We assemble catering equipment and sell it through regional dealers. Restaurants are asking them for a robot that carries meals to the tables and dishes back.

1. Three trays, each for 10 kg, even with the load toward its front edge. Each offers at least 330 x 370 mm, with 150 mm clear above it.
2. It passes a 650 mm aisle, turns round inside a 750 mm circle, and is at most 1,450 mm high.
3. Full, it travels at 1.2 m/s, climbs 5 degree ramps, and rolls over 5 mm floor joints without stopping.
4. From full speed with full trays it stops within 0.6 m on a dry, level floor.
5. It runs 14 h on a charge and recharges within 6 h.
6. It uses our present 300 mm high dock: 29.2 V, 5 A, two fingers 10 mm wide, 120 and 145 mm above the floor, and an infrared beacon between them. It may arrive 25 mm off centre. Our cable charger, with a 5.5 x 2.5 mm plug, must fit too.
7. It notices people, furniture and downward steps ahead. If it touches something while creeping, it stops.
8. Standing staff can reach an emergency stop from behind. It works without the computer, with contacts to IEC 60947-5-1.
9. Standing staff can read and touch its screen.
10. Half a litre spilled from a tray must not reach the electronics.
11. It weighs under 40 kg, so two people can lift it.
12. A dealer changes the battery in 15 minutes with hand tools.
13. We plan 1,500 a year. Parts and labour must stay under US$2,600 each.
14. We have no welding shop, and our assemblers work without setting jigs.

---

I start with the loads. I allow 35 kg for the robot, so 65 kg full. On 5 degrees the slope pulls 65 x 9.81 x sin 5° = 56 N, and rolling resistance at 2% adds 13 N. The top tray may carry 98 N near its front edge. The rest is a matter of balance: the robot is narrow and tall, so the heavy things go low.

**Keeping the tyres on the floor**

Two driven wheels on one axle, with casters before and behind, turn the robot on the spot. I choose 170 mm hub motors, rated 6.5 N m. The full robot on the ramp needs 69 N x 0.085 m / 2 = 2.9 N m from each. In-line gearmotors would have to share the 68 mm between battery and wheel with the suspension, and they add gears to pay for. At 135 rpm the tyre runs at 1.2 m/s.

Six wheels on a rigid plate would leave the drive wheels hanging over a hollow. Drive wheels on springs alone would stay down, but the payload would then rest on the casters and add little grip. So each side gets a rocker, with the front caster on its nose and the motor behind its pivot. The body stands on the two pivots and the rear casters. With casters trailing, the front contact is 64 mm ahead of the pivot and the axle 80 mm behind it, so the tyre takes 64/144 = 44% of the pivot's load. About 58% of the payload reaches the pivots, which adds 294 x 0.58 x 0.44 = 75 N to the tyres. I estimate 175 N on the pair empty and 250 N full.

The rocker swings from -3.6 to +3.9 degrees between rubber buffers. A 5 mm joint asks for less than 2.5. A bought coil-over damper on its tail presses the wheel down and calms it. The rocker is cast in A356 in a permanent mould, since milling 3,000 a year from solid costs too much. The motor's flatted shaft lies in a milled slot, parallel to the pivot bore, over a cap that four M6 screws pull up against it. The machining sets the toe, so nobody adjusts it.

**A frame without a weld**

The bottom plate is 4 mm steel, bent into a well for the rocker pivots. Four 16 mm aluminium posts carry a 3 mm aluminium plate for the electronics. The battery's bay bridges the well between the wheels, and the pack slides out to the rear.

The trays hang between two uprights, open in front and behind. A welded tube arch would be stiff, but we can't weld, and it would need a jig for its lean. I use two 6063-T6 channels, 52 x 21 mm, bolted to bent steel feet and joined by a bent bar. Two dowels at each foot fix the 10 degree lean. The arch can't see much side load, because the robot tips first. Its wheels touch the floor about 140 mm off centre on average, so a push at the crown, 1,190 mm up, tips it at 638 N x 140 / 1,190 = 75 N full, and at about 40 N empty. Half of the 75 N, 920 mm above the foot's upper screws, gives about 55 MPa at the drilled section, against a yield of about 170 MPa. The open side of each channel takes a harness, so no cable shows.

Each tray is 4 mm aluminium with bent lips. Its side lips drop into two die-cast seats and are held by four M5 screws. All six seats are alike, 9,000 a year from one die. The feet also fit either side. These shared pieces and the jointless head are where the cost target shows most.

**Seeing, touching, stopping**

A lidar looks out of a slot in the front shell, 148 mm up, at chair legs and shins. Two depth cameras look up and outward for table edges. Two distance sensors look down through the same slot. They are 189 mm up, tilted 28 degrees with a 30 degree field, and cover the floor from 189/tan 43° to 189/tan 13°. That is about 120 to 735 mm ahead of the bumper, beyond the stopping distance.

For touch I prefer a floating bumper to a pressure strip, because it needs little more than two springs, two shoulder screws and two light barriers. It trips after 1.2 mm and has 8 mm of travel. That suits creeping; at full speed the lidar and cameras must do the stopping.

The emergency stop sits on the head's back and latches at 20 N. Its two contacts each command the driver to brake and release one of two relays in series, without the computer. A resistor brakes the motors once the relays are off.

**Shells that come off under a finished arch**

Vacuum-formed shells need cheaper tools, but they have no bosses, ribs or guide grooves. At 1,500 a year I choose injection moulding: ABS for most shells, PC-ABS for bumper and head. The base divides into front and rear pieces, and each slides off level toward its own end while the arch stays up. A deck closes the middle on a foam gasket, squeezed from 2 to 1.4 mm, and foam seals close round the channels.

Assembly runs upward: bottom plate, rockers and motors, battery bay and sensors, upper plate, uprights, boards, covers, head, the other shells, battery, rear shell, deck, trays. The head's two harnesses part at plugs in the crown, and the rear shell's leads at a plug in the upper plate. To change the battery, a dealer removes three screws under the rear shell, draws it off, unplugs both shell and pack, and takes out two more screws. Reaching the fuses also means removing the deck and rear shoulder, ten screws in all.

The pack is 25.6 V, 20 Ah, 512 Wh. At an estimated mean draw of 31.8 W, 90% of it lasts 14.5 h.

**Against the brief**

- Trays: met for size. The floor is 370 x 418 mm inside the end lips, with 175 mm clear at the tightest. The 10 kg at the front edge is to be tested.
- Room: met as drawn. It is 514 mm wide and about 1,285 high. The top tray's rear corner swings at 324 mm, a 648 mm circle. The larger base has to keep within the aisle and the 750 mm circle too.
- Speed and ramp: met on motor torque. The ramp needs 69/250 = 0.28 of friction, so damp tile is to be tested.
- 5 mm joints: to be tested. The rear casters carry about 202 N and need 0.75 x 202 = 152 N to climb from rest, which is all the grip there is at friction 0.6. Crossing relies on momentum, and a robot that has stopped against a joint may stay there. Casters of 75 mm would need only 0.58 x 202 = 117 N, so the larger base has to make room for them.
- Stopping: to be tested. Grip gives 0.6 x 250 / 65 = 2.3 m/s², so 0.43 m with 0.1 s of delay. With loads far back I estimate 0.53 m, and on damp tile 0.57 m.
- Running time: to be tested, with little in hand even before the brakes' coils are counted. Charging takes 20 Ah / 5 A = 4 h plus the taper, or about 5 h plus the taper with the electronics on, so the 6 h leave about an hour for the taper, which isn't known yet and has to be measured. A larger pack would add 5 h / 20 Ah = 0.25 h for each ampere-hour.
- Dock and charger: met for fit; homing on the beacon is to be tested. The bars reach 35 mm to each side, and a finger 25 mm off needs 30. The two upper trays overhang the bars, but well above the dock.
- Sensing, spills and battery change: to be tested.
- Emergency stop and screen: met for reach, at about 1,215 and 1,200 mm. The stop circuit is to be tested. Contacts to IEC 60947-5-1 aren't shown: the button's maker has to certify them, or another button must go in.
- Mass: 35 kg before cables, as drawn. The brakes, the larger base and any larger pack share the last 5 kg with the cables, so it has to be weighed again.
- No welding, no jigs: met.
- Cost: not costed yet. Parts and labour, with the brakes and the larger base, have to be added up against the US$2,600. Shared pieces, cast rockers, hub motors and the fixed head serve it.

The rocker has a price. The body can nod forward onto its buffers under hard braking, or under gentle braking with every load near the front edges. A slow push on the stop can do it to the empty robot: 20 N x 1.145 m = 23 N m, against 80 N x 0.278 m = 22 N m from the rear casters. About 33 N on the screen lifts the front casters, and 40 N sideways at the crown tips the empty robot. A stumbling guest pushes harder, so standing firm is missed. Before release the wheels and casters have to stand on a wider and longer base, with the pivots further forward and no less load on the tyres. How far they can move within the aisle and the 750 mm circle has to be worked out. Even with wheels at the very edges of a 650 mm aisle the empty robot would tip at 35 x 9.81 x 325 / 1,190 = 94 N, so a guest who falls against it can still knock it over. That hazard stays open: I have yet to ask the buyer what push it must withstand, and whether the arch may be lower. With no friction brake, it creeps on a ramp when stopped and rolls slowly when switched off, so holding on a ramp is missed too. Before release, both hub motors need spring-applied brakes that hold more than 56 N x 0.085 m / 2 = 2.4 N m each and can be released for pushing. The 14 h leave only 461 / 14 - 31.8 = 1.1 W for their coils, so the pack may have to grow, but by less than (6 - 5) / 0.25 = 4 Ah, or it won't charge within 6 h. A brake that fits the hub, and its coil's draw, have to be found first. None of these changes is in the model yet: it still has the smaller base, the 50 mm casters, the 20 Ah pack and hub motors without brakes. The lidar is blind to the rear, so reversing is for docking, under its own sensor.

design.py (build123d, millimetres) builds the pieces and their assembly, and ends with product, the parts list, where each made piece names the folder of its shop programs. Its other words: bodies: what moves as one, the first standing still; joins: how the copies of a body hold; joints: a tree, each at 0 in the pose drawn; stops: copies that meet at the end of a range; loops: pins that close a linkage; rolls: how it runs on the floor; springs: their two ends; cables: drawn only; order: each copy with the way it comes from, and how far; show: about six seconds of the product at work; along: threaded on before the wire is fixed; carries: the load of its use; yearly: how many are made in a year; spec: the ratings, loads, sizes and flows of such a product; drives: what moves each axis; tools: tool points with their payload. Part 1 of 4:

FILE: design.py
"""Restaurant delivery robot with three trays. The front faces -y; the origin lies on the floor under the drive axle."""

import math
from functools import cache

from build123d import *


SIDES = (1, -1)
UP = (Align.CENTER, Align.CENTER, Align.MIN)
DOWN = (Align.CENTER, Align.CENTER, Align.MAX)
PITCH = {3: 0.5, 4: 0.7, 5: 0.8, 6: 1, 8: 1.25}
CLEAR = {3: 3.4, 4: 4.5, 5: 5.5, 6: 6.6, 8: 9}
CORE = {6: 5, 8: 6.8}  # tap drills
SEAM = 0.3  # gap between neighbouring shells
DRAFT = 1
WALL = 3  # shells of the base
THIN = 2.5  # shells of arch and head
ROOT, THIN_ROOT, RIB_ROOT = WALL / 2, THIN / 2, 1  # radii in their inside corners, and at the feet of ribs and bosses
SHUT_OFF = 3  # draft of a face that runs on between core and cavity
EDGE_BREAK = 0.3  # brushed on large sheet pieces
FAR = 300  # beyond every shell

# Plan of the base
HALF = 241
NOSE = 221
CORNER = 85
LIP_Z, LIP_BLEND = 32, 6  # ground clearance, and the radius round the skirt's foot
BAND_Z, BAND_FLOOR, BAND_TOP = 181, 2.5, 191
LEAN = 10  # of the arch, backward
SPLIT = Plane(Pos(0, 16, BAND_TOP) * Rot(-90 - LEAN, 0, 0))  # seam between the front and the rear shells
SHELL_FLANK, SHELL_WAIST = 2000, 45  # the sides keep some draft at that seam

# Cowl: rows of height, half width, nose, corner radius
COWL_ROWS = [(LIP_Z, 228, 233, CORNER), (53, 240, 241, CORNER), (145, HALF, 225, CORNER), (BAND_Z, HALF, 225, CORNER)]
SHELF_Z, SHELF_Y, SHELF_SLOPE = 130, -200, 1.5  # floor of the lidar slot
NECK_HALF, NECK_NOSE, NECK_CORNER, NECK_BOW = 247, 153, 70, 800
HUMP_Z, HUMP_HALF, HUMP_FLARE, HUMP_BLEND = 141, 53, 0.7, 2
POCKET_Z, POCKET_OUT, POCKET_R = 104, 160, 12
LIP_HALF, LIP_TONGUE, LIP_NOSE, LIP_TAIL = 201, 34, (219, 54), (196, 90)  # opening in the underside, with each end's reach and corner
LIP_SCREWS = [(204, 125), (0, 184), (-204, 125)]
BUTTRESS_X, BUTTRESS_PLAY = (44, 66, 88, 110), 0.2  # ribs that pass a knock on to the bottom plate
SPRUE_Z, SPRUE_HOLE = 62, 6  # behind the bumper
CAMERA_AT, CAMERA_YAW, CAMERA_TILT = (107, -202, 117), 30, 40
WINDOW_L, WINDOW_W, WINDOW_R, WINDOW_T = 64, 18, 6, 1.5
LIDAR_Y, LIDAR_D, LIDAR_TOP = -168, 36, 156

# Bumper
BUMPER_Z0, BUMPER_Z1, BUMPER_BEVEL = 55, 98, (25, 7.5)
BUMPER_Z = (BUMPER_Z0 + BUMPER_Z1) / 2
BUMPER_HALF, BUMPER_NOSE, BUMPER_CORNER, BUMPER_END = 257, 250, 96, -82
BUMPER_TRAVEL, BUMPER_FLOAT = 8, 4  # backward, and to either side
GROOVE_HALF, GROOVE_NOSE, GROOVE_CORNER = 230, 223, 77  # floor of the cowl's groove, in which the bumper's rims slide
GUIDE_X, GUIDE_SEAT, GUIDE_D, GUIDE_L, GUIDE_HEAD = 140, -209, 6, 16, (10, 4.5)  # shoulder screws that retain it
GUIDE_PLAY, GUIDE_RAMP = 0.4, 30  # their heads lie in V-seats, which centre the bumper and turn a side knock backward
RETURN_X, RETURN_SEAT, RETURN_SPIGOT = 110, -220, 5  # bumper springs
RETURN_L, RETURN_FREE, RETURN_D, RETURN_WIRE, RETURN_COILS = 22.5, 36, 13, 0.8, 6
FLAG_X, FLAG_W, FLAG_T, FLAG_TRIP = 168, 14, 1.8, 1.2  # a flag at each corner breaks a beam after that travel
BARRIER_Y, BARRIER_PITCH, BARRIER_GAP, BARRIER_DEPTH, BARRIER_BEAM, BARRIER_BASE = -195, 22, 5, 10, 8, 3  # slotted light barriers

# Rear shell: rows of height, half width, tail, corner radius
REAR_ROWS = [(LIP_Z, 228, 208, 116), (53, 240, 214, 120), (145, HALF, 219, 100), (BAND_Z, HALF, NOSE, CORNER)]
PANEL_Y, PANEL_Z, PANEL_W, PANEL_H = 223, 114, 110, 100  # charging panel
CONTACT_L, CONTACT_W, CONTACT_T, CONTACT_R, CONTACT_PITCH, CONTACT_Z = 70, 8, 6, 1.5, 44, (120, 145)
SLEEVE_D = 5  # carries the charging current through the panel
SWITCH_AT, SWITCH_PANEL = (0, 90), 2
DOCK_Z, DOCK_EYE, DOCK_PITCH, DOCK_BOSS, DOCK_FLANGE = sum(CONTACT_Z) / 2, (24, 10, 3), 36, 8, 2  # the dock sensor looks out between the bars
SWING_W, SWING_TOP = 102, 63  # arches for the rear casters
VENT_X, VENT_Z, VENT_L, VENT_W = 112, range(118, 165, 9), 64, 4

# Band and light strip
RIM_RIB, RIM_PLAY = (2, 3), 0.8  # thickness and depth of the ribs behind the shells' upper rims
DIVIDER_X, DIVIDER_W, LIGHT_END, LIGHT_T = 197, 3, -115, 3
GATE_D, GATE_IN, GATE_WELL = 1.8, 2.5, (5, 0.8)  # each diffuser is gated from below, over a well in the band
BAND_SCREWS = [(0, -195)] + [(s * x, y) for s in SIDES for x, y in ((150, -165), (165, 188))]  # they carry only the band

# Shoulder
SHOULDER_TOP, SHOULDER_HALF, SHOULDER_NOSE, SHOULDER_TAIL = 420, 239, 184, 217
BEVEL_SLOPE, BEVEL_OUT, REAR_BEVEL_X = 2.2, 246, 232
BROW_BLEND = 5  # along the crease that runs across the front and up each flank
# rows of height, y in the middle and at the bevel in front, x of that bevel, y in the middle and at the bevel behind
SWOOP_ROWS = [(222, -230, -209, 212, 256, 246), (239, -207, -187, 213, 217, 207), (256, -186, -163, 216, 180, 170), (276, -162, -131, 221, 140, 130), (300, -132, -101, 228, 105, 96),
              (330, -104, -80, 231, 77, 71), (362, -81, -66, 233, 61, 59), (394, -63, -56, 234, 56, 55), (426, -54, -48, 234, 54, 53)]
# the saddle between the uprights: x, z, and y where its front and rear chamfers begin
SADDLE_ROWS = [(0, 290, -139, 116), (45, 290.5, -137, 114), (85, 292, -131, 110), (120, 296, -122, 102), (150, 303, -108, 90), (175, 316, -89, 73), (189, 338, -67, 54), (196, 366, -50, 42), (199, 397, -39, 38), (200, 430, -32, 37)]
FLARE_L, FLARE_H = 30, 15
DECK_HALF, DECK_MARGIN = 170, 3
LEDGE_W, GASKET_W, GASKET_T, GASKET_GAP = 7, 5, 2, 1.4  # the deck lies on a foam gasket, on a ledge of both shoulders
# Each shoulder slides on level, from its own end, under the finished arch
REAR_SHOULDER_TOP, FILLER_TOP = 345, 382  # behind each channel the rear one runs up to the upright
HORN_GAP = 0.9  # between each horn and the rear shoulder under it; two deep mouldings set it
FLANK_LAP_L, FLANK_LAP_T = 5, 1.8  # its lips reach inside the front one's flanks
HORN_PLAY, HORN_SEAL_T, HORN_SQUEEZE = 0.2, 5, 1  # a sunk roof in each horn straddles the channel, and carries a foam seal across the seam
SHELL_POST, SHELL_POST_D, SHELL_POST_BORE = 8, 7.1, 5.1  # clinched spacers lift the bosses over band and light strip
FRONT_BOSSES = [(s * x, y) for s in SIDES for x, y in ((26, -202), (166, -184))]
REAR_BOSSES = [(s * x, y) for s in SIDES for x, y in ((45, 207), (135, 201))]
DECK_SCREWS, DECK_MAGNETS, PILLAR_L = [(138, 73), (0, 97), (-138, 73)], [(s * 60, -112) for s in SIDES], 80
MAGNET_POT, STRIKER_T, SEAL_T = (16, 4.5), 2, 0.8  # magnets hold the deck's front, and its screws have sealing washers
HATCH_W, HATCH_L, HATCH_Y, HATCH_DEPTH = 144, 70, -10, 0.6
DECK_SPRUE_Y, DECK_SPRUE_D = -54, 3  # the stub of the deck's sprue hangs free under it
PORT, PORT_AT, PORT_X, PORT_LEDGE = (24, 22), (-10, 236), 240.6, 1.5  # the lid of the charging socket, in one flank
LID_T, LID_PLAY, LID_BEAD = 1.5, 0.2, 0.5  # it snaps in behind the wall

# Arch: its own z runs up between the uprights from the lower seam
ARCH = Pos(0, 0, 392) * Rot(-LEAN, 0, 0)
UPRIGHT_L = 700
UPRIGHT_LOW, UPRIGHT_HIGH = (199.5, 239, 112), (196, 231, 68)  # inner x, outer x, depth
INNER_CHAMFER, OUTER_CHAMFER, STRIP_DEPTH = (10, 19), (5, 14), 6.5
CROWN_X = 120  # centres of the two bends
CROWN_SPLIT = -12
CHANNEL_X, CHANNEL_W, CHANNEL_H, CHANNEL_WEB, CHANNEL_FLANGE = 205, 52, 21, 5, 3
COVER_RIBS, TOP_STRIP_SCREW = (145, 340, 520, 652), 590  # levels of the ribs that straddle the channel, and of the screw under the cover
TONGUE_W, TONGUE_L, TONGUE_T, TONGUE_PLAY = 24, 7, 2, 0.8  # cover and side strip reach under the crown
LAP_T, LAP_H, LAP_PLAY = 1.5, 2, 0.15  # lips of the side strip, inside the cover's rims
BOW_W, BOW_T, BOW_LEG = 30, 8, 80
BOW_R = CHANNEL_X + CHANNEL_WEB + BOW_T / 2 - CROWN_X
CROWN_SCREW_ANGLE, CROWN_SCREW_X, CROWN_HOLE = 14, 100, 4  # the holes in the bow are wide, since the crown shrinks

# Trays
TRAY_Z = (417, 626, 805)
TRAY_W, TRAY_L, TRAY_T, TRAY_CORNER = 370, 426, 4, 34
TRAY_LIP, TRAY_END_LIP, TRAY_SIDE_LIP, TRAY_AHEAD = 18, 236, 76, 6
TRAY_LIP_X, TRAY_FLARE = 192.5, 10  # the side lips lean out, so a driver on their screws passes over the far lip
TRAY_SCREW_UP, TRAY_SCREW_PITCH, TRAY_HOLE = 12.5, 54, 5.8
SEAT_X, SEAT_DEPTH, SEAT_LOW, SEAT_EAR, SEAT_PLAY = 197, 8.5, -2, (4, 11), 0.1  # a seat behind each side lip, with an ear at each end
SEAT_SCREW_Z, SEAT_SCREW_PITCH, SEAT_FOOT_W, SEAT_WELL, SEAT_DRAFT = 11.5, 32, 12.6, (10.2, 198), 3  # diameter and floor of its screws' wells
TRAY_LOAD = 10  # kg

# Head: its own z points out of the glass
HEAD_W, HEAD_H, HEAD_CORNER = 266, 174, 31
HEAD_RIM, HEAD_HUMP = 7, 26
HEAD_UP = 810
HEAD = ARCH * Pos(0, -UPRIGHT_HIGH[2] / 2 - HEAD_HUMP, HEAD_UP) * Rot(90, 0, 0)
GLASS_W, GLASS_H, GLASS_UP, GLASS_T, GLASS_ROOM = 256, 156, 5, 1.8, 1.2
TAPE_W, TAPE_T = 9, 0.8  # foam bed of the glass
GLASS_SEAT = GLASS_T + TAPE_T
LCD_W, LCD_H, LCD_T = 165, 100, 5.5  # 7 in display module
HUMP_W, HUMP_H, HUMP_UP = 168, 150, -10
HEAD_SCREWS = [(s * 104, y) for s in SIDES for y in (60, -60)]
STOP_AT, STOP_POD, STOP_DEPTH, STOP_HOLE = (0, 34), 52, 78, 16.2  # IEC 60947-5-1 panel hole; the mushroom stands proud of the crown
STOP_D, STOP_NECK, STOP_BLOCK, STOP_TRAVEL = 16, 9.5, 28, 4  # a light button, so a push latches it without tipping the robot
STOP_TABS, STOP_TAB_L = (8.8, 13.3), 6  # pitches and length of its solder tabs
RELEASE_AT, RELEASE_POD, RELEASE_DEPTH, RELEASE_D = (60, 34), 32, 44, 16  # the wheel release is held down while the robot is pushed
SPEAKER_AT, SPEAKER_D, SPEAKER_OPEN = (-54, 34), 36, 31.2
BRACKET_T, BRACKET_W, FORK_X, FORK_W = 4, 60, 31, 14  # head bracket
BRACKET_Y = UPRIGHT_L + BOW_R + BOW_T / 2 - HEAD_UP
BRACKET_SCREWS = [(s * FORK_X, BRACKET_Y + y) for y in (18, 66) for s in SIDES]
HEAD_BOARD_W, HEAD_BOARD_H, HEAD_BOARD_Y = 110, 44, -52
HEAD_BOARD_SCREWS = [(s * 50, HEAD_BOARD_Y + k * 17) for s in SIDES for k in SIDES]
HEAD_BOSS = 5

# Chassis levels
PLATE, BASE_T = 3, 4
FLOOR_Z, STEP_Z = 35, 70
UPPER_Z = BAND_Z + BAND_FLOOR
UPPER_TOP = UPPER_Z + PLATE

# Bottom plate with its well
FLOOR_TOP, STEP_TOP = FLOOR_Z + BASE_T, STEP_Z + BASE_T
CHASSIS_HALF, CHASSIS_NOSE, CHASSIS_TAIL, CHASSIS_CORNER = 214, 204, 198, 90
CHASSIS_CHEEK = [(115, -CHASSIS_NOSE), (115, -144), (159, -144), (159, -184), (CHASSIS_HALF, -138)]  # cut back for the front casters and the light barriers
WELL_HALF, WELL_Y, STEP_Y = 148, 92, 103
POST_D, POST_CHAMFER = 16, 0.5
POST = (POST_D, UPPER_Z - STEP_TOP, 6, 20, 23)  # diameter, length, thread, and the depths tapped and drilled at each end
POSTS = [(s * 188, k * 112) for s in SIDES for k in SIDES]
LIDAR_POSTS, LIDAR_Z = [(s * 23, LIDAR_Y + k * 11) for s in SIDES for k in SIDES], STEP_TOP + 50
CAMERA_L, CAMERA_W, CAMERA_T, CAMERA_GAP, CAMERA_PITCH = 64, 20, 18, 4, 44
MOUNT_T, MOUNT_W, MOUNT_SCREWS = 1.5, 28, (32, 44)  # camera bracket

# Battery, in a bay that bridges the well; it slides out at the rear
BATTERY, BATTERY_Y = (164, 176, 95), -14
BAY_T, BAY_PLAY, BAY_LIP, BAY_RAIL, BAY_WINDOW = 1.5, 0.5, 12, 24, (54, 54, 10)
BATTERY_Z, BATTERY_REAR = STEP_TOP + BAY_T, BATTERY_Y + BATTERY[1] / 2
BATTERY_SOCKETS = {"power": (64, 75, 22), "data": (64, 55, 10)}  # x, z and width in its rear face
HANDLE_W, HANDLE_OUT, HANDLE_Z = 96, 32, 65
EAR_X, EAR_Z, EAR_END, EAR_H, EAR_T = 93, 55, 100, 24, 2
CLINCH = {3: (4.2, 6.3, 1.5), 4: (5.4, 7.9, 2), 5: (6.4, 8.7, 2)}  # hole, body and height of clinch nuts
BAY_X, BAY_Y, BAY_FOOT = 89.5, 115, (12, 18)
BAY_SCREWS = [(s * BAY_X, k * BAY_Y) for s in SIDES for k in SIDES]

# Wheels
WHEEL_X, WHEEL_D, WHEEL_W = 172, 170, 38  # 6.5 in hub motor
AXLE_Z, SHAFT_D, SHAFT_FLATS, SHAFT_L = WHEEL_D / 2, 16, 13, 62
CASTER_D, CASTER_W, CASTER_HUB, CASTER_TRAIL = 50, 18, 22, 22

# Suspension: on each side a rocker shares the load between the drive wheel and the front caster, and the body stands on the rear casters
ARM_X, ARM_LOW, ARM_TOP, ARM_DRAFT = 123, 81, 107.5, 2  # the casting parts at its underside
ARM_HALF, ARM_LUG, ARM_WAIST, ARM_NOSE, ARM_TAIL = 17, 18, 9, (13.5, 88), (60, 96)  # half widths; half width and top of the nose; end and top of the tail
CASTERS = [(137, -166), (-137, -166), (ARM_X, 176), (-ARM_X, 176)]
CASTER_BOSS = 26
CLAMP_W, CLAMP_L, CLAMP_H, CLAMP_SLOT = 30, 42, 19, SHAFT_D + 0.04  # the slot is parallel to the pivot, and sets the wheel's toe
CLAMP_SCREWS = [(s * 9, k * 15) for s in SIDES for k in SIDES]
CLAMP_Z = AXLE_Z - SHAFT_FLATS / 2 - CLAMP_H
SHAFT_FLATS_L = ARM_X + ARM_HALF - 0.3 - (WHEEL_X - SHAFT_L)
PIVOT_Y, PIVOT_Z, PIVOT_D, PIVOT_L, PIVOT_R = -80, 70, 10, 40, 10  # the screw's shoulder passes both cheeks
BUSH_D, BUSH_FLANGE, PIVOT_PLAY = 12, 1, 0.7
LUG_W = PIVOT_L - 2 * (PLATE + BUSH_FLANGE) - PIVOT_PLAY
PIVOT_SCREWS, PIVOT_DOWELS = [(s * 8.5, y) for s in SIDES for y in (6, 26)], [(0, 0), (0, 32)]
SHOCK_Y, SHOCK_LOW, SHOCK_TOP, SHOCK_SCREW, SHOCK_HOLE = 50, 88.5, 169, 20, 6.2
SHOCK_ROOM, SHOCK_FORK, SHOCK_EYE_R = 24, 14.4, 6.5  # widths that the upper and the lower eye lie in
SHOCK_HALF = SHOCK_ROOM / 2 + PLATE
FORK_Y, EAR_RUN_OUT = SHOCK_Y - SHOCK_EYE_R, 6.5  # where the milled faces of the tail end, and the radius at which the outer ones run out
SPRING_Z, SPRING_L, SPRING_D, SPRING_WIRE = 101, 55, 21, 1.5  # it presses the drive wheel down
BUFFER_D, BUFFER_TIP, BUFFER_H, BUFFER_POST = 20, 15, 15, 55

# Arch feet
FOOT_IN, FOOT_HALF, FOOT_TOP, FOOT_CROWN = 174, 124, 280, 48
FOOT_SCREW_Y = 62
CHANNEL_FROM, CHANNEL_TO = -197, UPRIGHT_L - 10
FOOT_LEVELS, DOWEL_D = (-182, -128), 4
DOWEL_SLOT = (DOWEL_D + 1, DOWEL_D + 0.04)  # the second dowel of each pair stands in a milled slot that points at the first
CHANNEL_SCREW_Y = 15
CHANNEL_SCREWS = [(k * CHANNEL_SCREW_Y, level) for k in SIDES for level in FOOT_LEVELS]
CHANNEL_DOWELS = [(0, level) for level in FOOT_LEVELS]  # they fix the lean
STRIP_HOLE = 3.9
BOW_SCREWS = (UPRIGHT_L - 66, UPRIGHT_L - 30)
BRACKET_TOP_SCREWS = [(s * 18, 3) for s in SIDES]
JACK_X, JACK_D, JACK_L, JACK_STRAP = 232.5, 12, 20, (12, 15)  # the charging socket's face, thread and depth; width and half span of its bracket

# Electronics on the upper plate
DRIVER, DRIVER_Y = (150, 97, 31), -50
COMPUTER, COMPUTER_Y = (150, 84, 38), 47
UNIT_SCREWS = [(s * 69, y + k * 28) for y in (DRIVER_Y, COMPUTER_Y) for s in SIDES for k in SIDES]
SOCKET_X, SOCKET_Z = 68, 14  # in both ends of driver and computer
DRIVER_SOCKETS = {"link": (-41, 12), "motor": (-12, 18), "supply": (12, 18), "input": (41, 12)}  # y and width
COMPUTER_SOCKETS = {"usb": (-14, 12), "harness": (0, 12), "terminal": (14, 12)}
BOARD_T, BOARD_CORNER, BOARD_POST, BOARD_POST_D, BOARD_EDGE = 1.6, 3, 10, 4.2, 4.5
BOARD_Z = UPPER_Z + BOARD_POST
POWER_BOARD, POWER_Y = (220, 70, 3), 141  # length, width, and screws along each long edge
FUSE_AT, FUSE_PEG = (85, 26), 2.4  # holder of the main fuse
POWER_PLUGS = {"battery": (98, 8), "driver": (95, -18), "panel": (28, 8), "socket": (36.5, 8), "resistor": (28, -8), "logic": (-18, -27), "stop": (-38, -27), "control": (-63, -27), "computer": (-90, -27)}
CONTROL_BOARD, CONTROL_Y = (130, 50, 2), -146
CONTROL_PLUGS = {"left bumper": (58, 2), "right bumper": (-58, 2), "left floor": (42, -19), "right floor": (-42, -19), "battery": (42, 19), "driver": (26, 19),
                 "computer": (4, 19), "power": (-30, 19), "light": (22, -19), "dock": (-20, -19)}
RESISTOR, RESISTOR_BASE, RESISTOR_TAGS, RESISTOR_AT = (48, 49, 26), 3.5, 64, (-148, 154)  # brake resistor; the plate is its heat sink
RESISTOR_SCREWS = [(s * 18.5, s * 14.5) for s in SIDES]
EYE_AT, EYE_TILT, EYE, EYE_PITCH = (105, -166, 189), 28, (30, 14, 10), 20  # floor sensors look down and ahead through the lidar slot
EYE_WINDOW, EYE_WINDOW_Y, EYE_STUDS = (36, 48), -179, [(s * 9, 27) for s in SIDES]
GROMMET_HOLE, GROMMET_BORE, MOTOR_CABLE = 28, 24, 6  # every plug passes
MOTOR_HOLE, SENSOR_HOLE, REAR_HOLE = (112, -64), (112, -106), (92, 192)
GROMMETS = [(s * SENSOR_HOLE[0], SENSOR_HOLE[1]) for s in SIDES] + [REAR_HOLE]
GRIPS = [(s * MOTOR_HOLE[0], MOTOR_HOLE[1]) for s in SIDES]
PANEL_PLUG, PANEL_PLUG_AT = (19, 11, 12), (-REAR_HOLE[0], REAR_HOLE[1])  # parts the rear shell's leads: width, depth, and reach to either side

# Ways of the harnesses
HARNESS_X, HARNESS_Y = CHANNEL_X + 17, 10  # in the channels
HARNESS_HOLE_X, HARNESS_HOLE = BRACKET_W / 2 + 14, (18, 11, 3)  # from the crown into the head; the neck plugs pass
NECK_PLUG, NECK_PLUG_X = (24, 13, 8), 77  # on the bow


# ---------------------------------------------------------------- outlines


def plan(half, nose, corner, z=0, inset=0, tail=None, waist=0, bow=1400, flank=1200):
    """A rounded outline at height z with crowned ends (radius bow) and sides (radius flank), widest at y = waist."""
    side = Vector(half - flank, waist)

    def quarter(end, way):
        hub = Vector(0, end - way * bow)
        gap, a, b = (side - hub).length, bow - corner, flank - corner
        along, u = (a * a - b * b + gap * gap) / (2 * gap), (side - hub).normalized()
        centre = hub + u * along + Vector(u.Y, -u.X) * (way * math.sqrt(a * a - along * along))
        rays = (centre - hub).normalized(), (centre - side).normalized()
        return [Vector(0, end - way * inset), *(centre + ray * (corner - inset) for ray in (rays[0], (rays[0] + rays[1]).normalized(), rays[1]))]

    right = [*quarter(-nose, -1), Vector(half - inset, waist), *quarter(tail or nose + 2 * waist, 1)[::-1]]
    ring = [(p.X, p.Y, z) for p in right[1:]] + [(-p.X, p.Y, z) for p in right[-2::-1]]
    return Face(Wire([Edge.make_three_point_arc(ring[k], ring[k + 1], ring[(k + 2) % 16]) for k in range(0, 16, 2)]))


def rounded(points, radii):
    """A polygon whose corners have the given radii (0: sharp)."""
    with BuildSketch() as shape:
        with BuildLine():
            Polyline(*points, close=True)
        make_face()
        for point, radius in zip(points, radii):
            if radius:
                fillet(shape.vertices().sort_by_distance((*point, 0))[0], radius)
    return shape.sketch.face()


def both(points):
    """An outline from its half at +x."""
    return points + [(-x, y) for x, y in points[::-1]]


def panel(length, width, radius):
    with BuildSketch() as shape:
        RectangleRounded(length, width, radius)
    return shape.sketch.face()


def trough(points, radii, wall=0, past=2):
    """A shell's section, anticlockwise from rim to rim; with wall, the room in it, which runs past the rim."""
    if wall:
        line = [Vector(*p) for p in points]
        ways = [(b - a).normalized() for a, b in zip(line, line[1:])]
        normals = [Vector(-w.Y, w.X) for w in ways]
        mitres = [(a + b) / (1 + a.dot(b)) for a, b in zip(normals, normals[1:])]
        line = [line[0] + normals[0] * wall - ways[0] * past, *(p + m * wall for p, m in zip(line[1:], mitres)), line[-1] + normals[-1] * wall + ways[-1] * past]
        points = [(p.X, p.Y) for p in line]
    return rounded(points, [0, *(r and max(r - wall, 0.8) for r in radii), 0])


def cone(at, way, d, length, draft=DRAFT):
    """A boss or core pin, d across at its end; it widens along way."""
    return Solid.make_cone(d / 2, d / 2 + length * math.tan(math.radians(draft)), length, Plane(at, z_dir=way))


def beyond(plane, gap=0):
    """All that lies on the +z side of a plane."""
    return Solid.make_box(8 * FAR, 8 * FAR, 4 * FAR).moved(plane.location * Pos(-4 * FAR, -4 * FAR, gap))


def edges_near(body, *places):
    """The edges whose middles lie nearest to the places, on both sides of x = 0."""
    middles = [(edge.position_at(0.5), edge) for edge in body.edges()]
    return list(dict.fromkeys(min(middles, key=lambda row: (row[0] - Vector(s * x, y, z)).length)[1] for x, y, z in places for s in SIDES))


def roots(body):
    """The rings in which the bosses last added meet their wall."""
    return body.edges(Select.NEW).filter_by(lambda edge: edge.is_closed)


def moulded(skin, room):
    """A moulding: the outer body less the room that the core forms."""
    with BuildPart() as shell:
        add(skin)
        add(room, mode=Mode.SUBTRACT)
    return shell.part


# ---------------------------------------------------------------- cowl, bumper and rear shell


def tub(rows, wall):
    """The lower body through rows of height, half width, nose and corner radius; with wall, the room in it."""
    rows = [(rows[0][0] + wall, rows[0][1] + wall / 2, rows[0][2] + wall / 3, rows[0][3]), *rows[1:-1], (rows[-1][0] + wall, *rows[-1][1:])]
    with BuildPart() as body:
        loft([plan(half, nose, corner, z, wall * (1.1 if k == 0 else 1), waist=SHELL_WAIST, flank=SHELL_FLANK) for k, (z, half, nose, corner) in enumerate(rows)], ruled=True)
        fillet(body.faces().sort_by(Axis.Z)[0].edges(), LIP_BLEND - wall)
    return body.part


def lip_opening(nose, corner):
    """The opening in the underside, for wheels and casters; a tongue is left in the middle for a screw."""
    tongue, slope = -LIP_SCREWS[1][1] + 12, math.tan(math.radians(SHUT_OFF))
    right = [(LIP_TONGUE - 6, tongue), (LIP_TONGUE + 8, -nose), *((LIP_HALF + y * slope, y) for y in (-nose, FAR / 3))]
    return rounded(right + [(-x, y) for x, y in right[::-1]], [4, 4, corner, 0, 0, corner, 4, 4])


def camera_plane(side):
    """The face of a camera pocket; its z is the camera's line of sight."""
    return Plane(Pos(side * CAMERA_AT[0], *CAMERA_AT[1:]) * Rot(0, 0, side * CAMERA_YAW) * Rot(90 - CAMERA_TILT, 0, 0))


def window_plane(side):
    """The floor of a window's recess."""
    return camera_plane(side).offset(-WINDOW_T)


def lidar_slot(wall):
    """What is cut from the cowl: the slot round the neck, and a pocket for each camera beside the hump."""
    slope = math.tan(math.radians(SHELF_SLOPE))
    stations = [(Plane.XZ.offset(-y), (y - SHELF_Y) * slope) for y in (-FAR + 40, -40)]
    hump_x = lambda z, grow: HUMP_HALF + (HUMP_Z - z) * HUMP_FLARE + grow * 0.6 - wall * 1.2
    with BuildPart() as pockets:
        for s in SIDES:
            with BuildPart(mode=Mode.PRIVATE) as pocket:
                sections = []
                for plane, rise in stations:
                    floor, top = POCKET_Z - wall + rise, HUMP_Z + 20
                    out = POCKET_OUT + wall * 1.2 - rise * 1.5
                    points = [(hump_x(floor, rise + 1), floor), (out, floor), (out + (top - floor) * 0.55, top), (hump_x(top, rise + 1), top)]
                    sections.append(plane * rounded([(s * x, z) for x, z in points], [POCKET_R + wall] * 2 + [0, 0]))
                loft(sections, ruled=True)
                add(beyond(camera_plane(s), -wall), mode=Mode.INTERSECT)
            add(pocket.part)
    with BuildPart() as slot:
        sections = []
        for plane, rise in stations:
            floor, top = SHELF_Z - wall + rise, HUMP_Z - wall + rise
            right = [(hump_x(top, rise * 1.2), top), (hump_x(floor, rise * 1.2), floor), (FAR, floor), (FAR, FAR)]
            sections.append(plane * rounded(right + [(-x, z) for x, z in right[::-1]], [7 - wall, 0, 0, 0, 0, 0, 0, 7 - wall]))
        loft(sections, ruled=True)
        add(pockets.part)
        loft([plan(NECK_HALF, NECK_NOSE, NECK_CORNER, z, wall, bow=NECK_BOW, flank=SHELL_FLANK) for z in (POCKET_Z, FAR + 10)], ruled=True, mode=Mode.SUBTRACT)
        if not wall:
            fillet(edges_near(slot, (0, -NECK_NOSE, HUMP_Z), (NECK_HALF / 2, -NECK_NOSE, SHELF_Z)), ROOT)  # the neck's foot
    return slot.part


def groove_floor(half, nose, inset=0):
    return plan(half, nose, GROOVE_CORNER, 0, inset, waist=SHELL_WAIST, flank=SHELL_FLANK)


def bumper_groove(wall):
    """What is cut from the cowl behind the bumper; its lower face falls toward the front."""
    end, low, high = BUMPER_END + BUMPER_TRAVEL + 1 + wall, BUMPER_Z0 - wall, BUMPER_Z1 + wall
    fall = (FAR + end) * math.tan(math.radians(SHELF_SLOPE))
    with BuildPart() as groove:
        with BuildSketch(Plane.YZ):
            Polygon((end, low), (end, high), (-FAR, high), (-FAR, low - fall), align=None)
        extrude(amount=FAR, both=True)
        extrude(groove_floor(GROOVE_HALF, GROOVE_NOSE, wall), amount=FAR, dir=(0, 0, 1), mode=Mode.SUBTRACT)
        if not wall:
            fillet(edges_near(groove, (GROOVE_HALF, end, BUMPER_Z)), 2)
        if not wall:
            fillet(edges_near(groove, (0, -GROOVE_NOSE, low), (0, -GROOVE_NOSE, high)), ROOT)
    return groove.part


def facing(x, y, way, z=BUMPER_Z):
    """An upright plane that looks along y."""
    return Plane((x, y, z), x_dir=(1, 0, 0), z_dir=(0, way, 0))


def blade(plane, size, length, draft=DRAFT):
    """A rib or a core of that width, height and corner radius at the plane; it widens along the plane's z."""
    grow = 2 * length * math.tan(math.radians(draft))
    with BuildPart() as body:
        loft([plane * panel(*size), plane.offset(length) * panel(size[0] + grow, size[1] + grow, size[2])], ruled=True)
    return body.part


def spring_seat(x, y, way):
    """A flat pad with a spigot for one end of a bumper spring."""
    bore = RETURN_D / 2 - RETURN_WIRE - 0.3
    with BuildPart() as seat:
        with Locations(facing(x, y, way)):
            Cylinder(RETURN_D / 2 + 0.5, 3, align=DOWN)
            Cone(bore, bore - 0.2, RETURN_SPIGOT, align=UP)
            Cone(bore - 1.7, bore - 1.5, RETURN_SPIGOT, align=UP, mode=Mode.SUBTRACT)
    return seat.part


GUIDE_SLOT = (GUIDE_D + 2 * BUMPER_FLOAT + GUIDE_PLAY, GUIDE_D + GUIDE_PLAY, GUIDE_D / 2)


def guide_seat(x):
    """The boss round a guide bolt's slot, with a ramp at each side of the head."""
    flat, reach = GUIDE_HEAD[0] / 2 - 1, GUIDE_SLOT[0]
    rise = (reach - flat) * math.tan(math.radians(GUIDE_RAMP))
    with BuildPart() as seat:
        add(blade(facing(x, GUIDE_SEAT + 3, -1), (GUIDE_SLOT[0] + 4, GUIDE_SLOT[1] + 4.4, 4), 9))
        with BuildSketch(Plane.XY.offset(BUMPER_Z)):
            with Locations((x, GUIDE_SEAT)):
                Polygon(*both([(flat, 0), (reach, rise)]), align=None)
        extrude(amount=reach, both=True, mode=Mode.SUBTRACT)
    return seat.part


def lidar_notch():
    """Through the hump and into the neck."""
    half = LIDAR_D / 2 + 1.5
    outline = rounded([(-half, LIDAR_Y - half), (half, LIDAR_Y - half), (half + 1.5, -NECK_NOSE + 20), (-half - 1.5, -NECK_NOSE + 20)], [half - 2] * 2 + [0, 0])
    with BuildPart() as notch:
        extrude(Plane.XY.offset(SHELF_Z) * outline, amount=LIDAR_TOP + 2 - SHELF_Z, dir=(0, 0, 1))
    return notch.part


BARRIER_SEATS = [(s * FLAG_X, BUMPER_Z + k * BARRIER_PITCH / 2) for s in SIDES for k in SIDES]


@cache
def cowl_skin():
    with BuildPart() as skin:
        add(tub(COWL_ROWS, 0))
        add([lidar_slot(0), bumper_groove(0)], mode=Mode.SUBTRACT)
        fillet(skin.edges().sort_by_distance((0, -FAR, HUMP_Z + 30))[0], HUMP_BLEND)
        add(beyond(SPLIT, -SEAM / 2), mode=Mode.SUBTRACT)
        for s in SIDES:
            add(spring_seat(s * RETURN_X, RETURN_SEAT, -1))
            extrude(window_plane(s) * panel(WINDOW_L + 2.6, WINDOW_W + 2.9, WINDOW_R + 1), amount=4, dir=(0, -1, 0), mode=Mode.SUBTRACT)
    return skin.part


@cache
def cowl_room():
    with BuildPart() as room:
        add(tub(COWL_ROWS, WALL))
        add([lidar_slot(WALL), bumper_groove(WALL)], mode=Mode.SUBTRACT)
        nose, wing, shelf = (0, -COWL_ROWS[1][2]), (HALF - CORNER / 3, CORNER / 3 - NOSE), SHELF_Z - WALL
        fillet(edges_near(room, (*nose, BUMPER_Z0 - WALL), (*nose, BUMPER_Z1 + WALL), (*wing, BUMPER_Z1 + WALL), (*nose, HUMP_Z - WALL), (*wing, shelf),
                          (*CAMERA_AT[:2], shelf), (POCKET_OUT + POCKET_R, LIDAR_Y, shelf)), ROOT)
        fillet(edges_near(room, (CAMERA_AT[0] + WINDOW_L / 3, WALL - GROOVE_NOSE, POCKET_Z - WALL)), ROOT)
        extrude(Plane.XY.offset(LIP_Z - 1) * lip_opening(*LIP_NOSE), amount=WALL + 2, dir=(0, 0, 1))
        add(lidar_notch())
        for x, z in BARRIER_SEATS:
            add(cone((x, BARRIER_Y, z), (0, -1, 0), 6, 16, 1.5), mode=Mode.SUBTRACT)
            fillet(roots(room), RIB_ROOT)
            with Locations(facing(x, BARRIER_Y, -1, z)):
                Cone(1.25, 0.95, 12, align=UP)
        for s in SIDES:
            for x in BUTTRESS_X:
                ends = [facing(s * x, -CHASSIS_NOSE - BUTTRESS_PLAY - y, -1, STEP_Z + BASE_T / 2) for y in (0, 20)]
                loft([end * panel(*size, 0.5) for end, size in zip(ends, ((2, 16), (2.5, 40)))], ruled=True, mode=Mode.SUBTRACT)
            add(guide_seat(s * GUIDE_X), mode=Mode.SUBTRACT)
            add(blade(facing(s * GUIDE_X, GUIDE_SEAT - 9, 1), GUIDE_SLOT, 14, 1.3))
            add(blade(facing(s * FLAG_X, BARRIER_Y - 22, 1), (FLAG_W + 2 * BUMPER_FLOAT + 2, BARRIER_GAP, 1), 16, 1.3))
            extrude(window_plane(s) * panel(WINDOW_L - 6, WINDOW_W - 6, WINDOW_R - 3), amount=5, dir=(0, 1, 0), both=True)
        fillet(edges_near(room, *((x + k, 2 * WALL - GROOVE_NOSE, STEP_Z + BASE_T / 2) for x in BUTTRESS_X for k in SIDES)), RIB_ROOT)
    return room.part


def make_cowl():
    with BuildPart() as cowl:
        add(moulded(cowl_skin(), cowl_room()))
        with Locations(*[(x, -y, LIP_Z + WALL) for x, y in LIP_SCREWS]):
            Hole(CLEAR[4] / 2, WALL)
        with Locations(facing(0, -GROOVE_NOSE, -1, SPRUE_Z)):
            Hole(SPRUE_HOLE / 2, 2 * WALL)
    return cowl.part


def make_camera_window():
    with BuildPart() as window:
        with BuildSketch():
            RectangleRounded(WINDOW_L, WINDOW_W, WINDOW_R)
        extrude(amount=WINDOW_T)
    return window.part


def bumper_body(wall):
    with BuildPart() as body:
        extrude(plan(BUMPER_HALF, BUMPER_NOSE, BUMPER_CORNER, BUMPER_Z0 + wall, wall, waist=SHELL_WAIST, flank=SHELL_FLANK), amount=BUMPER_Z1 - BUMPER_Z0 - 2 * wall, dir=(0, 0, 1))
        for end in (0, -1):
            rim = body.faces().sort_by(Axis.Z)[end]
            chamfer(rim.edges(), BUMPER_BEVEL[0] - wall * 0.8, BUMPER_BEVEL[1] - wall * 0.24, reference=rim)
        fillet([e for e in body.edges() if e.geom_type == GeomType.CIRCLE and abs(e.center().Z - BUMPER_Z) < BUMPER_Z1 - BUMPER_Z - 6], 7 - wall)
    return body.part


@cache
def bumper_skin():
    with BuildPart() as skin:
        add(bumper_body(0))
        split(bisect_by=Plane.XZ.offset(-BUMPER_END))
    return skin.part


@cache
def bumper_room():
    with BuildPart() as room:
        add(bumper_body(THIN))
        extrude(groove_floor(GROOVE_HALF + BUMPER_FLOAT, GROOVE_NOSE + BUMPER_TRAVEL), amount=FAR, dir=(0, 0, 1))
        for s in SIDES:
            add(cone((s * GUIDE_X, GUIDE_SEAT - GUIDE_L, BUMPER_Z), (0, -1, 0), GUIDE_HEAD[0], 18), mode=Mode.SUBTRACT)
            with Locations(facing(s * GUIDE_X, GUIDE_SEAT - GUIDE_L, -1)):
                Cylinder(3, 10, align=UP)  # seat of an M5 insert
                Cone(2.9, 2.6, 15.3, align=UP)
            add(spring_seat(s * RETURN_X, RETURN_SEAT - RETURN_L, 1), mode=Mode.SUBTRACT)
            add(blade(facing(s * FLAG_X, BARRIER_Y - BARRIER_BEAM - FLAG_TRIP, -1), (FLAG_W, FLAG_T, 0.5), 35, 0.6), mode=Mode.SUBTRACT)
    return room.part


def make_bumper():
    return moulded(bumper_skin(), bumper_room())


def rear_panel(wall):
    with BuildPart() as panel:
        with BuildSketch(Plane((0, PANEL_Y - wall, PANEL_Z), x_dir=(1, 0, 0), z_dir=(0, -1, 0))):
            RectangleRounded(PANEL_W - 2 * wall, PANEL_H - 2 * wall, 12 - wall)
        extrude(amount=12, taper=-20)
        if wall:
            fillet(panel.faces().sort_by(Axis.Y)[-1].edges(), ROOT)
    return panel.part


@cache
def rear_shell_skin():
    with BuildPart() as skin:
        add(tub(REAR_ROWS, 0), rotation=(0, 0, 180))
        add(rear_panel(0))
        fillet(edges_near(skin, (0, REAR_ROWS[1][2], PANEL_Z - PANEL_H / 2)), ROOT)
        add(beyond(SPLIT, SEAM / 2), mode=Mode.INTERSECT)
    return skin.part


@cache
def rear_shell_room():
    with BuildPart() as room:
        add(tub(REAR_ROWS, WALL), rotation=(0, 0, 180))
        add(rear_panel(THIN))
        extrude(Plane.XY.offset(LIP_Z - 1) * lip_opening(*LIP_TAIL).rotate(Axis.Z, 180), amount=WALL + 2, dir=(0, 0, 1))
        with BuildSketch(Plane.XZ.offset(-PANEL_Y - 1)):
            for s, d in zip(SIDES, (CLEAR[3], SLEEVE_D + 0.2)):
                with Locations(*[(s * CONTACT_PITCH / 2, z) for z in CONTACT_Z]):
                    Circle(d / 2)
            with Locations(SWITCH_AT):
                Circle(23 / 2)  # round rocker switch
            with Locations((0, DOCK_Z)):
                RectangleRounded(DOCK_EYE[0] + SEAM, DOCK_EYE[1] + SEAM, DOCK_EYE[2])
            with Locations(*[(s * VENT_X, z) for s in SIDES for z in VENT_Z]):
                SlotOverall(VENT_L, VENT_W)
        extrude(amount=24)
        with BuildSketch(Plane.XZ.offset(SWITCH_PANEL - PANEL_Y)):  # the switch snaps into a thinner field
            with Locations(SWITCH_AT):
                Circle(14)
        extrude(amount=THIN)
        with Locations(*[facing(s * DOCK_PITCH / 2, PANEL_Y - THIN - DOCK_BOSS, 1, DOCK_Z) for s in SIDES]):
            Cone(2.9, 3.1, DOCK_BOSS + 1, align=UP, mode=Mode.SUBTRACT)
            Cone(1.2, 1.05, DOCK_BOSS + 0.5, align=UP)
        for x, y in CASTERS[2:]:
            add(blade(facing(x, y + CASTER_D, -1, LIP_Z - 10), (SWING_W, 2 * (SWING_TOP - LIP_Z + 10), 8), CASTER_D + 12, SHUT_OFF))
    return room.part


def make_rear_shell():
    with BuildPart() as shell:
        add(moulded(rear_shell_skin(), rear_shell_room()))
        with Locations(*[(x, y, LIP_Z + WALL) for x, y in LIP_SCREWS]):
            Hole(CLEAR[4] / 2, WALL)
    return shell.part


# ---------------------------------------------------------------- band and light strip


def band_wall(outer, inner, z0, z1):
    """A wall round the base between two insets; both faces have draft."""
    lean = (z1 - z0) * math.tan(math.radians(DRAFT))
    with BuildPart() as wall:
        extrude(plan(HALF, NOSE, CORNER, z0, outer), amount=z1 - z0, dir=(0, 0, 1), taper=DRAFT)
        extrude(plan(HALF, NOSE, CORNER, z1, inner - lean), amount=z1 - z0, dir=(0, 0, -1), taper=DRAFT, mode=Mode.SUBTRACT)
    return wall.part

def light_zone(which, gap):
    """The stretch of the band that a diffuser fills: 0 in front, 1 or -1 at a corner."""
    x0, x1 = (-DIVIDER_X + DIVIDER_W / 2, DIVIDER_X - DIVIDER_W / 2) if which == 0 else (DIVIDER_X + DIVIDER_W / 2, FAR)
    with BuildPart() as zone:
        with Locations(((which or 1) * (x0 + x1) / 2, LIGHT_END - gap, UPPER_Z)):
            Box(x1 - x0 - 2 * gap, FAR, BAND_TOP - BAND_Z, align=(Align.CENTER, Align.MAX, Align.MIN))
    return zone.part


def band_countersinks():
    """For ISO 10642 M3."""
    with BuildPart() as sinks:
        with Locations(*[(x, y, BAND_Z) for x, y in BAND_SCREWS]):
            Cone(3.4, CLEAR[3] / 2, 3.4 - CLEAR[3] / 2, align=UP)
            Cylinder(CLEAR[3] / 2, BAND_FLOOR, align=UP)
    return sinks.part


def rim_ribs():
    """Ribs under the band that back the upper rims of cowl and rear shell."""
    with BuildPart() as ribs:
        for turn, (z, half, nose, corner), zones in ((0, COWL_ROWS[-1], [(HALF, -26, 30, 68)]), (180, REAR_ROWS[-1], [(HALF, -62, 30, 76), (122, -NOSE, 54, 60)])):
            outer, inner = (plan(half, nose, corner, 0, WALL + RIM_PLAY + t, waist=SHELL_WAIST, flank=SHELL_FLANK) for t in (0, RIM_RIB[0]))
            for (x, y, length, width), s in ((zone, s) for zone in zones for s in SIDES):
                root = ((outer - inner) & Face.make_rect(length, width, Plane((s * x, y, 0)))).face()
                extrude(root.moved(Pos(0, 0, z) * Rot(0, 0, turn)), amount=RIM_RIB[1], dir=(0, 0, -1))
    return ribs.part


def eye_windows():
    """The floor sensors look through band and upper plate."""
    with BuildSketch() as windows:
        with Locations(*[(s * EYE_AT[0], EYE_WINDOW_Y) for s in SIDES]):
            RectangleRounded(*EYE_WINDOW, 3)
    return windows.sketch


def under_diffuser(which, inset):
    """The middle of a diffuser's foot, that far in from the outline of the base."""
    return plan(HALF, NOSE, CORNER, UPPER_Z, inset).outer_wire().closest_points((which * FAR, -NOSE, UPPER_Z))[0]


def make_band():
    with BuildPart() as band:
        add(band_wall(0.5, 0.5 + THIN, BAND_Z, BAND_TOP))
        extrude(plan(HALF, NOSE, CORNER, BAND_Z, 1.5), amount=BAND_FLOOR, dir=(0, 0, 1))
        fillet(band.edges().group_by(Axis.Z)[1], THIN_ROOT)
        with BuildSketch(Plane.XY.offset(BAND_Z)):
            with Locations((0, 26)):
                RectangleRounded(2 * WELL_HALF + 30, 304, 20)
            RectangleRounded(2 * CHANNEL_X, 2 * STEP_Y - 6, 15)
            with Locations(*POSTS):
                Circle(POST_D / 2 + 0.3)
            with Locations(REAR_HOLE, PANEL_PLUG_AT):
                Circle(GROMMET_HOLE / 2 + 3)
            with Locations(*FRONT_BOSSES, *REAR_BOSSES):
                Circle(9 / 2)  # the shoulders' screws seat on the upper plate
            add(eye_windows())
        extrude(amount=BAND_FLOOR, mode=Mode.SUBTRACT)
        add(rim_ribs())
        add([light_zone(which, 0) for which in (0, *SIDES)], mode=Mode.SUBTRACT)
        add(band_countersinks(), mode=Mode.SUBTRACT)
        with Locations(*[under_diffuser(which, GATE_IN + (GATE_WELL[0] - GATE_D - SEAM) / 2) for which in (0, *SIDES)]):
            Cylinder(GATE_WELL[0] / 2, GATE_WELL[1], align=DOWN, mode=Mode.SUBTRACT)
    return band.part


def diffuser(which):
    with BuildPart() as bar:
        add(band_wall(0.5, 0.5 + LIGHT_T, UPPER_Z, BAND_TOP))
        add(light_zone(which, SEAM / 2), mode=Mode.INTERSECT)
    return bar.part


def make_front_diffuser():
    return diffuser(0)


def make_left_diffuser():
    return diffuser(1)


def make_right_diffuser():
    return diffuser(-1)


# ---------------------------------------------------------------- shoulder and deck


def swoop(wall):
    """The body that narrows from the base to the uprights, with a bevel along each of its four edges."""
    sections = []
    for k, (z, *row) in enumerate(SWOOP_ROWS):
        below, above = SWOOP_ROWS[max(k - 1, 0)], SWOOP_ROWS[min(k + 1, len(SWOOP_ROWS) - 1)]
        grow = lambda i: wall * math.hypot(1, (above[i] - below[i]) / (above[0] - below[0]))
        front, front_edge, front_x = row[0] + grow(1), row[1] + grow(2), row[2] - wall * 0.6
        rear, rear_edge, rear_x = row[3] - grow(4), row[4] - grow(5), REAR_BEVEL_X - wall * 0.6
        front_out, rear_out = front_edge + (BEVEL_OUT - front_x) * BEVEL_SLOPE, rear_edge - (BEVEL_OUT - rear_x) * BEVEL_SLOPE
        with BuildSketch(Plane.XY.offset(z)) as section:
            with BuildLine():
                ThreePointArc((-front_x, front_edge), (0, front), (front_x, front_edge))
                Polyline((front_x, front_edge), (BEVEL_OUT, front_out), (BEVEL_OUT, rear_out), (rear_x, rear_edge))
                ThreePointArc((rear_x, rear_edge), (0, rear), (-rear_x, rear_edge))
                Polyline((-rear_x, rear_edge), (-BEVEL_OUT, rear_out), (-BEVEL_OUT, front_out), (-front_x, front_edge))
            make_face()
        sections.append(section.sketch.face())
    return Solid.make_loft([s.outer_wire() for s in sections])


def saddle(wall):
    """The opening between the uprights, chamfered in front and behind."""
    rows = [(-x, *rest) for x, *rest in SADDLE_ROWS[:0:-1]] + SADDLE_ROWS
    sections, middle = [], []
    for k, (x, z, front, rear) in enumerate(rows):
        before, after = rows[max(k - 1, 0)], rows[min(k + 1, len(rows) - 1)]
        out = Vector(after[1] - before[1], 0, before[0] - after[0]).normalized()
        at = lambda depth, y: Vector(x, y, z) + out * (depth + wall)
        front, rear = front + wall / 4, rear - wall / 4
        sections.append(Wire.make_polygon([at(-25, -FAR), at(FLARE_H, front - FLARE_L), at(0, front), at(0, rear), at(FLARE_H, rear + FLARE_L), at(-25, FAR)]))
        middle.append(at(-12, -FAR + 20))
    with BuildPart() as opening:
        add(Solid.make_loft(sections))
        extrude(Face(Wire.make_polygon(middle)), amount=2 * FAR - 40, dir=(0, 1, 0))
    return opening.part


@cache
def shoulder_body(wall):
    """Shoulder, deck and the roots of the uprights as one body; with wall, the room in it."""
    with BuildPart() as ends:
        add(swoop(wall))
        with Locations((0, 0, SWOOP_ROWS[0][0])):
            Box(2 * FAR, 2 * FAR, FAR, align=DOWN)
    with BuildPart() as body:
        loft([plan(HALF, NOSE, CORNER, BAND_TOP - 2 * wall, wall, tail=NOSE).moved(Pos(0, -wall / 6, 0)), plan(SHOULDER_HALF, SHOULDER_NOSE, CORNER, SHOULDER_TOP, wall, tail=SHOULDER_TAIL)], ruled=True)
        add(ends.part, mode=Mode.INTERSECT)
        add(saddle(wall), mode=Mode.SUBTRACT)
        add(beyond(Plane(ARCH), wall - SEAM / 2), mode=Mode.SUBTRACT)
        if not wall:
            fillet(body.edges().sort_by_distance((0, -NOSE, SWOOP_ROWS[0][0]))[0], BROW_BLEND)
    return body.part


@cache
def shoulder_room():
    """The room under both shoulders and the deck's ledge, with its corners rounded."""
    creases = [(0, -NOSE, SWOOP_ROWS[0][0]), (0, NOSE, SWOOP_ROWS[1][0]), (HALF - CORNER / 3, NOSE - CORNER / 3, SWOOP_ROWS[2][0]), (REAR_BEVEL_X, SWOOP_ROWS[5][5], SWOOP_ROWS[5][0])]
    creases += [(x, y, z) for z, _, y, x, *_ in (SWOOP_ROWS[1], SWOOP_ROWS[4])]
    (_, low, front, rear), (_, high, front_end, rear_end) = SADDLE_ROWS[0], SADDLE_ROWS[5]
    creases += [(0, front - FLARE_L, low - FLARE_H), (0, rear + FLARE_L, low - FLARE_H)]
    with BuildPart() as room:
        add(shoulder_body(WALL))
        fillet(edges_near(room, *creases), ROOT)
        add(deck_rebate(THIN), mode=Mode.SUBTRACT)
        fillet(edges_near(room, (0, front, low), (0, rear, low), *((DECK_HALF - LEDGE_W, y, high) for y in (front_end - LEDGE_W, 0, rear_end + LEDGE_W))), ROOT)
    return room.part


def deck_outline(gap, z):
    rows = [r for r in SADDLE_ROWS if r[0] < DECK_HALF] + [(DECK_HALF, *SADDLE_ROWS[5][1:])]
    rows = [(-x, *rest) for x, *rest in rows[:0:-1]] + rows
    front = [(x * (1 + gap / DECK_HALF), y + DECK_MARGIN - gap) for x, _, y, _ in rows]
    rear = [(x * (1 + gap / DECK_HALF), y - DECK_MARGIN + gap) for x, _, _, y in rows]
    with BuildSketch(Plane.XY.offset(z)) as outline:
        with BuildLine():
            Spline(*front)
            Spline(*rear)
            Line(front[0], rear[0])
            Line(front[-1], rear[-1])
        make_face()
    return outline.sketch.face()


def deck_zone(gap, draft=0):
    """The deck's outline as an upright prism; with draft, it widens upward."""
    with BuildPart() as zone:
        loft([deck_outline(gap + rise * math.tan(math.radians(draft)), SADDLE_ROWS[0][1] + rise) for rise in (-40, 50)], ruled=True)
    return zone.part


@cache
def deck_rebate(wall):
    """The step in the shoulders that takes the deck and its gasket; with wall, the ledge under it."""
    with BuildPart() as rebate:
        add(deck_zone(SEAM + wall, 0.7))
        add(saddle(WALL + GASKET_GAP + wall), mode=Mode.INTERSECT)
        if not wall:
            _, z, front, rear = SADDLE_ROWS[0]
            fillet(edges_near(rebate, (0, front, z), (0, rear, z), (DECK_HALF, 0, SADDLE_ROWS[4][1])), THIN_ROOT)
    return rebate.part


FILLER_X = CHANNEL_X + CHANNEL_H + 2 * SEAM
BOSS_Z = UPPER_Z + SHELL_POST


def rear_zone(gap, top=2 * FAR):
    """All behind the seam and under the horns, and between them the fillers that close the channels' ways."""
    lean = (top - REAR_SHOULDER_TOP) * math.tan(math.radians(DRAFT))
    foot = FILLER_X + (FILLER_TOP - REAR_SHOULDER_TOP) * math.tan(math.radians(DRAFT)) - gap
    step = REAR_SHOULDER_TOP - gap * HORN_GAP / SEAM
    with BuildPart() as zone:
        with BuildSketch(Plane.XZ):
            Polygon(*both([(FAR, 0), (FAR, step), (foot, step), (foot - lean, top)]), align=None)
        extrude(amount=FAR, both=True)
        add(beyond(SPLIT, gap), mode=Mode.INTERSECT)
    return zone.part


def shoulder_bosses(places):
    """Bosses that stand on the upper plate's spacers, each cored up to the wall and seated for an M4 insert."""
    with BuildPart() as bosses:
        for x, y in places:
            top = shoulder_body(WALL).find_intersection_points(Axis((x, y, 0), (0, 0, 1)))[-1][0].Z - BOSS_Z
            with Locations((x, y, BOSS_Z)):
                Cone(4.2, 4.8, top + 8, align=UP)
                Cylinder(2.5, 6, align=UP, mode=Mode.SUBTRACT)
                Cone(2.48, 1.8, top - 1.5, align=UP, mode=Mode.SUBTRACT)
    return bosses.part


def upright_foot(grow):
    """Corners and radii of the room in cover and side strip at their lower end, in the arch's frame."""
    x0, x1, y = UPRIGHT_LOW[0] + THIN - grow, UPRIGHT_LOW[1] - THIN + grow, UPRIGHT_LOW[2] / 2 - THIN + grow
    rear = [(x1, y - OUTER_CHAMFER[1]), (x1 - OUTER_CHAMFER[0] + 1, y), (x0 + INNER_CHAMFER[0] - 1, y), (x0, y - INNER_CHAMFER[1] + 2)]
    return rear + [(x, -y) for x, y in rear[::-1]], [3] * 8


def channel_ways():
    """The notches in the horns' roofs: close on web and flanges, and wider toward the rear, where the channels enter."""
    with BuildPart() as ways:
        for s in SIDES:
            sections = []
            for level, play in ((0, HORN_PLAY - 0.05), (-20, HORN_PLAY + 0.3)):
                x0, x1, y = CHANNEL_X - play, CHANNEL_X + CHANNEL_H + play, CHANNEL_W / 2
                points = [(x0 - SEAM, 4 * y), (x0 - SEAM, 1.5 * y), (x0, y), (x0, -y - SEAM), (x1, -y - SEAM), (x1, y), (x1 + SEAM, 1.5 * y), (x1 + SEAM, 4 * y)]
                sections.append(ARCH * Pos(0, 0, level) * rounded([(s * x, y) for x, y in points], [0] * 8))
            loft(sections, ruled=True)
    return ways.part


def port_core():
    """The window of the charging socket, with a rebate for its lid; a slide forms it."""
    plane = Plane.YZ.offset(PORT_X).shift_origin((PORT_X, *PORT_AT))
    with BuildPart() as core:
        add(blade(plane.offset(-WALL - 1), (PORT[0] - 2 * PORT_LEDGE, PORT[1] - 2 * PORT_LEDGE, 1.5), WALL + 1))
        add(blade(plane.offset(-LID_T), (*PORT, 2), 40))
    return core.part


@cache
def front_shoulder_wall():
    """Where the front shoulder has material, apart from its outer skin."""
    with BuildPart() as room:
        add(shoulder_room())
        add(beyond(Plane(ARCH), -HORN_SEAL_T / 2 - WALL), mode=Mode.SUBTRACT)  # the horns' roofs
        fillet(room.faces().filter_by(Plane(ARCH)).edges(), ROOT)
    with BuildPart() as wall:
        with Locations((0, 0, UPPER_TOP + 1)):
            Box(2 * FAR, 2 * FAR, FAR, align=UP)
        add(room.part, mode=Mode.SUBTRACT)
        add([rear_zone(-SEAM / 2), deck_zone(-LEDGE_W), channel_ways()], mode=Mode.SUBTRACT)
        add(shoulder_bosses(FRONT_BOSSES))
        fillet(roots(wall), RIB_ROOT)
    return wall.part


@cache
def shoulder_skin():
    with BuildPart() as skin:
        add(shoulder_body(0))
        add(deck_rebate(0), mode=Mode.SUBTRACT)
    return skin.part


@cache
def front_shoulder_skin():
    with BuildPart() as skin:
        add(shoulder_skin())
        for turn in (0, 180):  # the seals' beds
            bed = ARCH * Pos(0, 0, -HORN_SEAL_T / 2) * Rot(0, 0, turn)
            grow = HORN_SEAL_T * math.tan(math.radians(SHUT_OFF))
            with BuildPart(mode=Mode.SUBTRACT) as pocket:
                loft([bed * rounded(*upright_foot(-SEAM)), Pos(0, 0, HORN_SEAL_T) * bed * rounded(*upright_foot(grow - SEAM))], ruled=True)
                fillet(pocket.faces().filter_by(Plane(ARCH)).sort_by(Axis.Z)[0].edges(), ROOT)
        add(port_core(), mode=Mode.SUBTRACT)
    return skin.part


def make_front_shoulder():
    with BuildPart() as shoulder:
        add(front_shoulder_skin())
        add(front_shoulder_wall(), mode=Mode.INTERSECT)
    return shoulder.part


def along_seam(points, top=REAR_SHOULDER_TOP - HORN_GAP / 2, radii=()):
    """A prism that runs up the seam in each flank; points lie from the inner face of the wall and from the seam."""
    foot = Vector(HALF - WALL, SPLIT.origin.Y, BAND_TOP)
    way = Vector(-math.tan(math.radians(0.75)), math.tan(math.radians(LEAN)), 1) * (top - BAND_TOP)
    with BuildPart() as prisms:
        prism = extrude(Pos(foot) * rounded(points, radii), amount=way.length, dir=way)
        mirror(prism, Plane.YZ)
    return prisms.part


FLANK_LAP_X = -SEAM - FLANK_LAP_T


def lap_reliefs():
    """A round groove at the root of each lap, inside the seam."""
    return along_seam([(-SEAM, -FLANK_LAP_L), (-SEAM, 2), (2.5, -1)], FILLER_TOP, [0, 0.7, 0])


def flank_laps():
    with BuildPart() as laps:
        add(along_seam([(-SEAM, -FLANK_LAP_L), (-SEAM, 0), (1, 0), (1, 8), (FLANK_LAP_X, 2), (FLANK_LAP_X, -FLANK_LAP_L)]))
        add(lap_reliefs(), mode=Mode.SUBTRACT)
    return laps.part


@cache
def rear_shoulder_skin():
    with BuildPart() as skin:
        add(shoulder_skin())
        add(rear_zone(SEAM / 2, FILLER_TOP), mode=Mode.INTERSECT)
        add([deck_zone(-LEDGE_W), lap_reliefs()], mode=Mode.SUBTRACT)
    return skin.part


@cache
def rear_shoulder_room():
    with BuildPart() as room:
        add(shoulder_room())
        add(shoulder_bosses(REAR_BOSSES), mode=Mode.SUBTRACT)
        fillet(roots(room), RIB_ROOT)
    return room.part


def make_rear_shoulder():
    with BuildPart() as shoulder:
        add(moulded(rear_shoulder_skin(), rear_shoulder_room()))
        add(flank_laps())
    return shoulder.part


SEAL_WINDOW = [(CHANNEL_X + x, y) for y, x in both([(CHANNEL_W / 2 - HORN_SQUEEZE, HORN_SQUEEZE), (CHANNEL_W / 2 - HORN_SQUEEZE, CHANNEL_H - HORN_SQUEEZE)])][::-1], [1.5] * 4


def make_horn_seal():
    """At its free size: it grips the channel, and horn, cover and side strip squeeze its rim.."""
    with BuildPart() as seal:
        with BuildSketch():
            add(rounded(*upright_foot(HORN_SQUEEZE)))
            add(rounded(*SEAL_WINDOW), mode=Mode.SUBTRACT)
        extrude(amount=HORN_SEAL_T)
    return seal.part
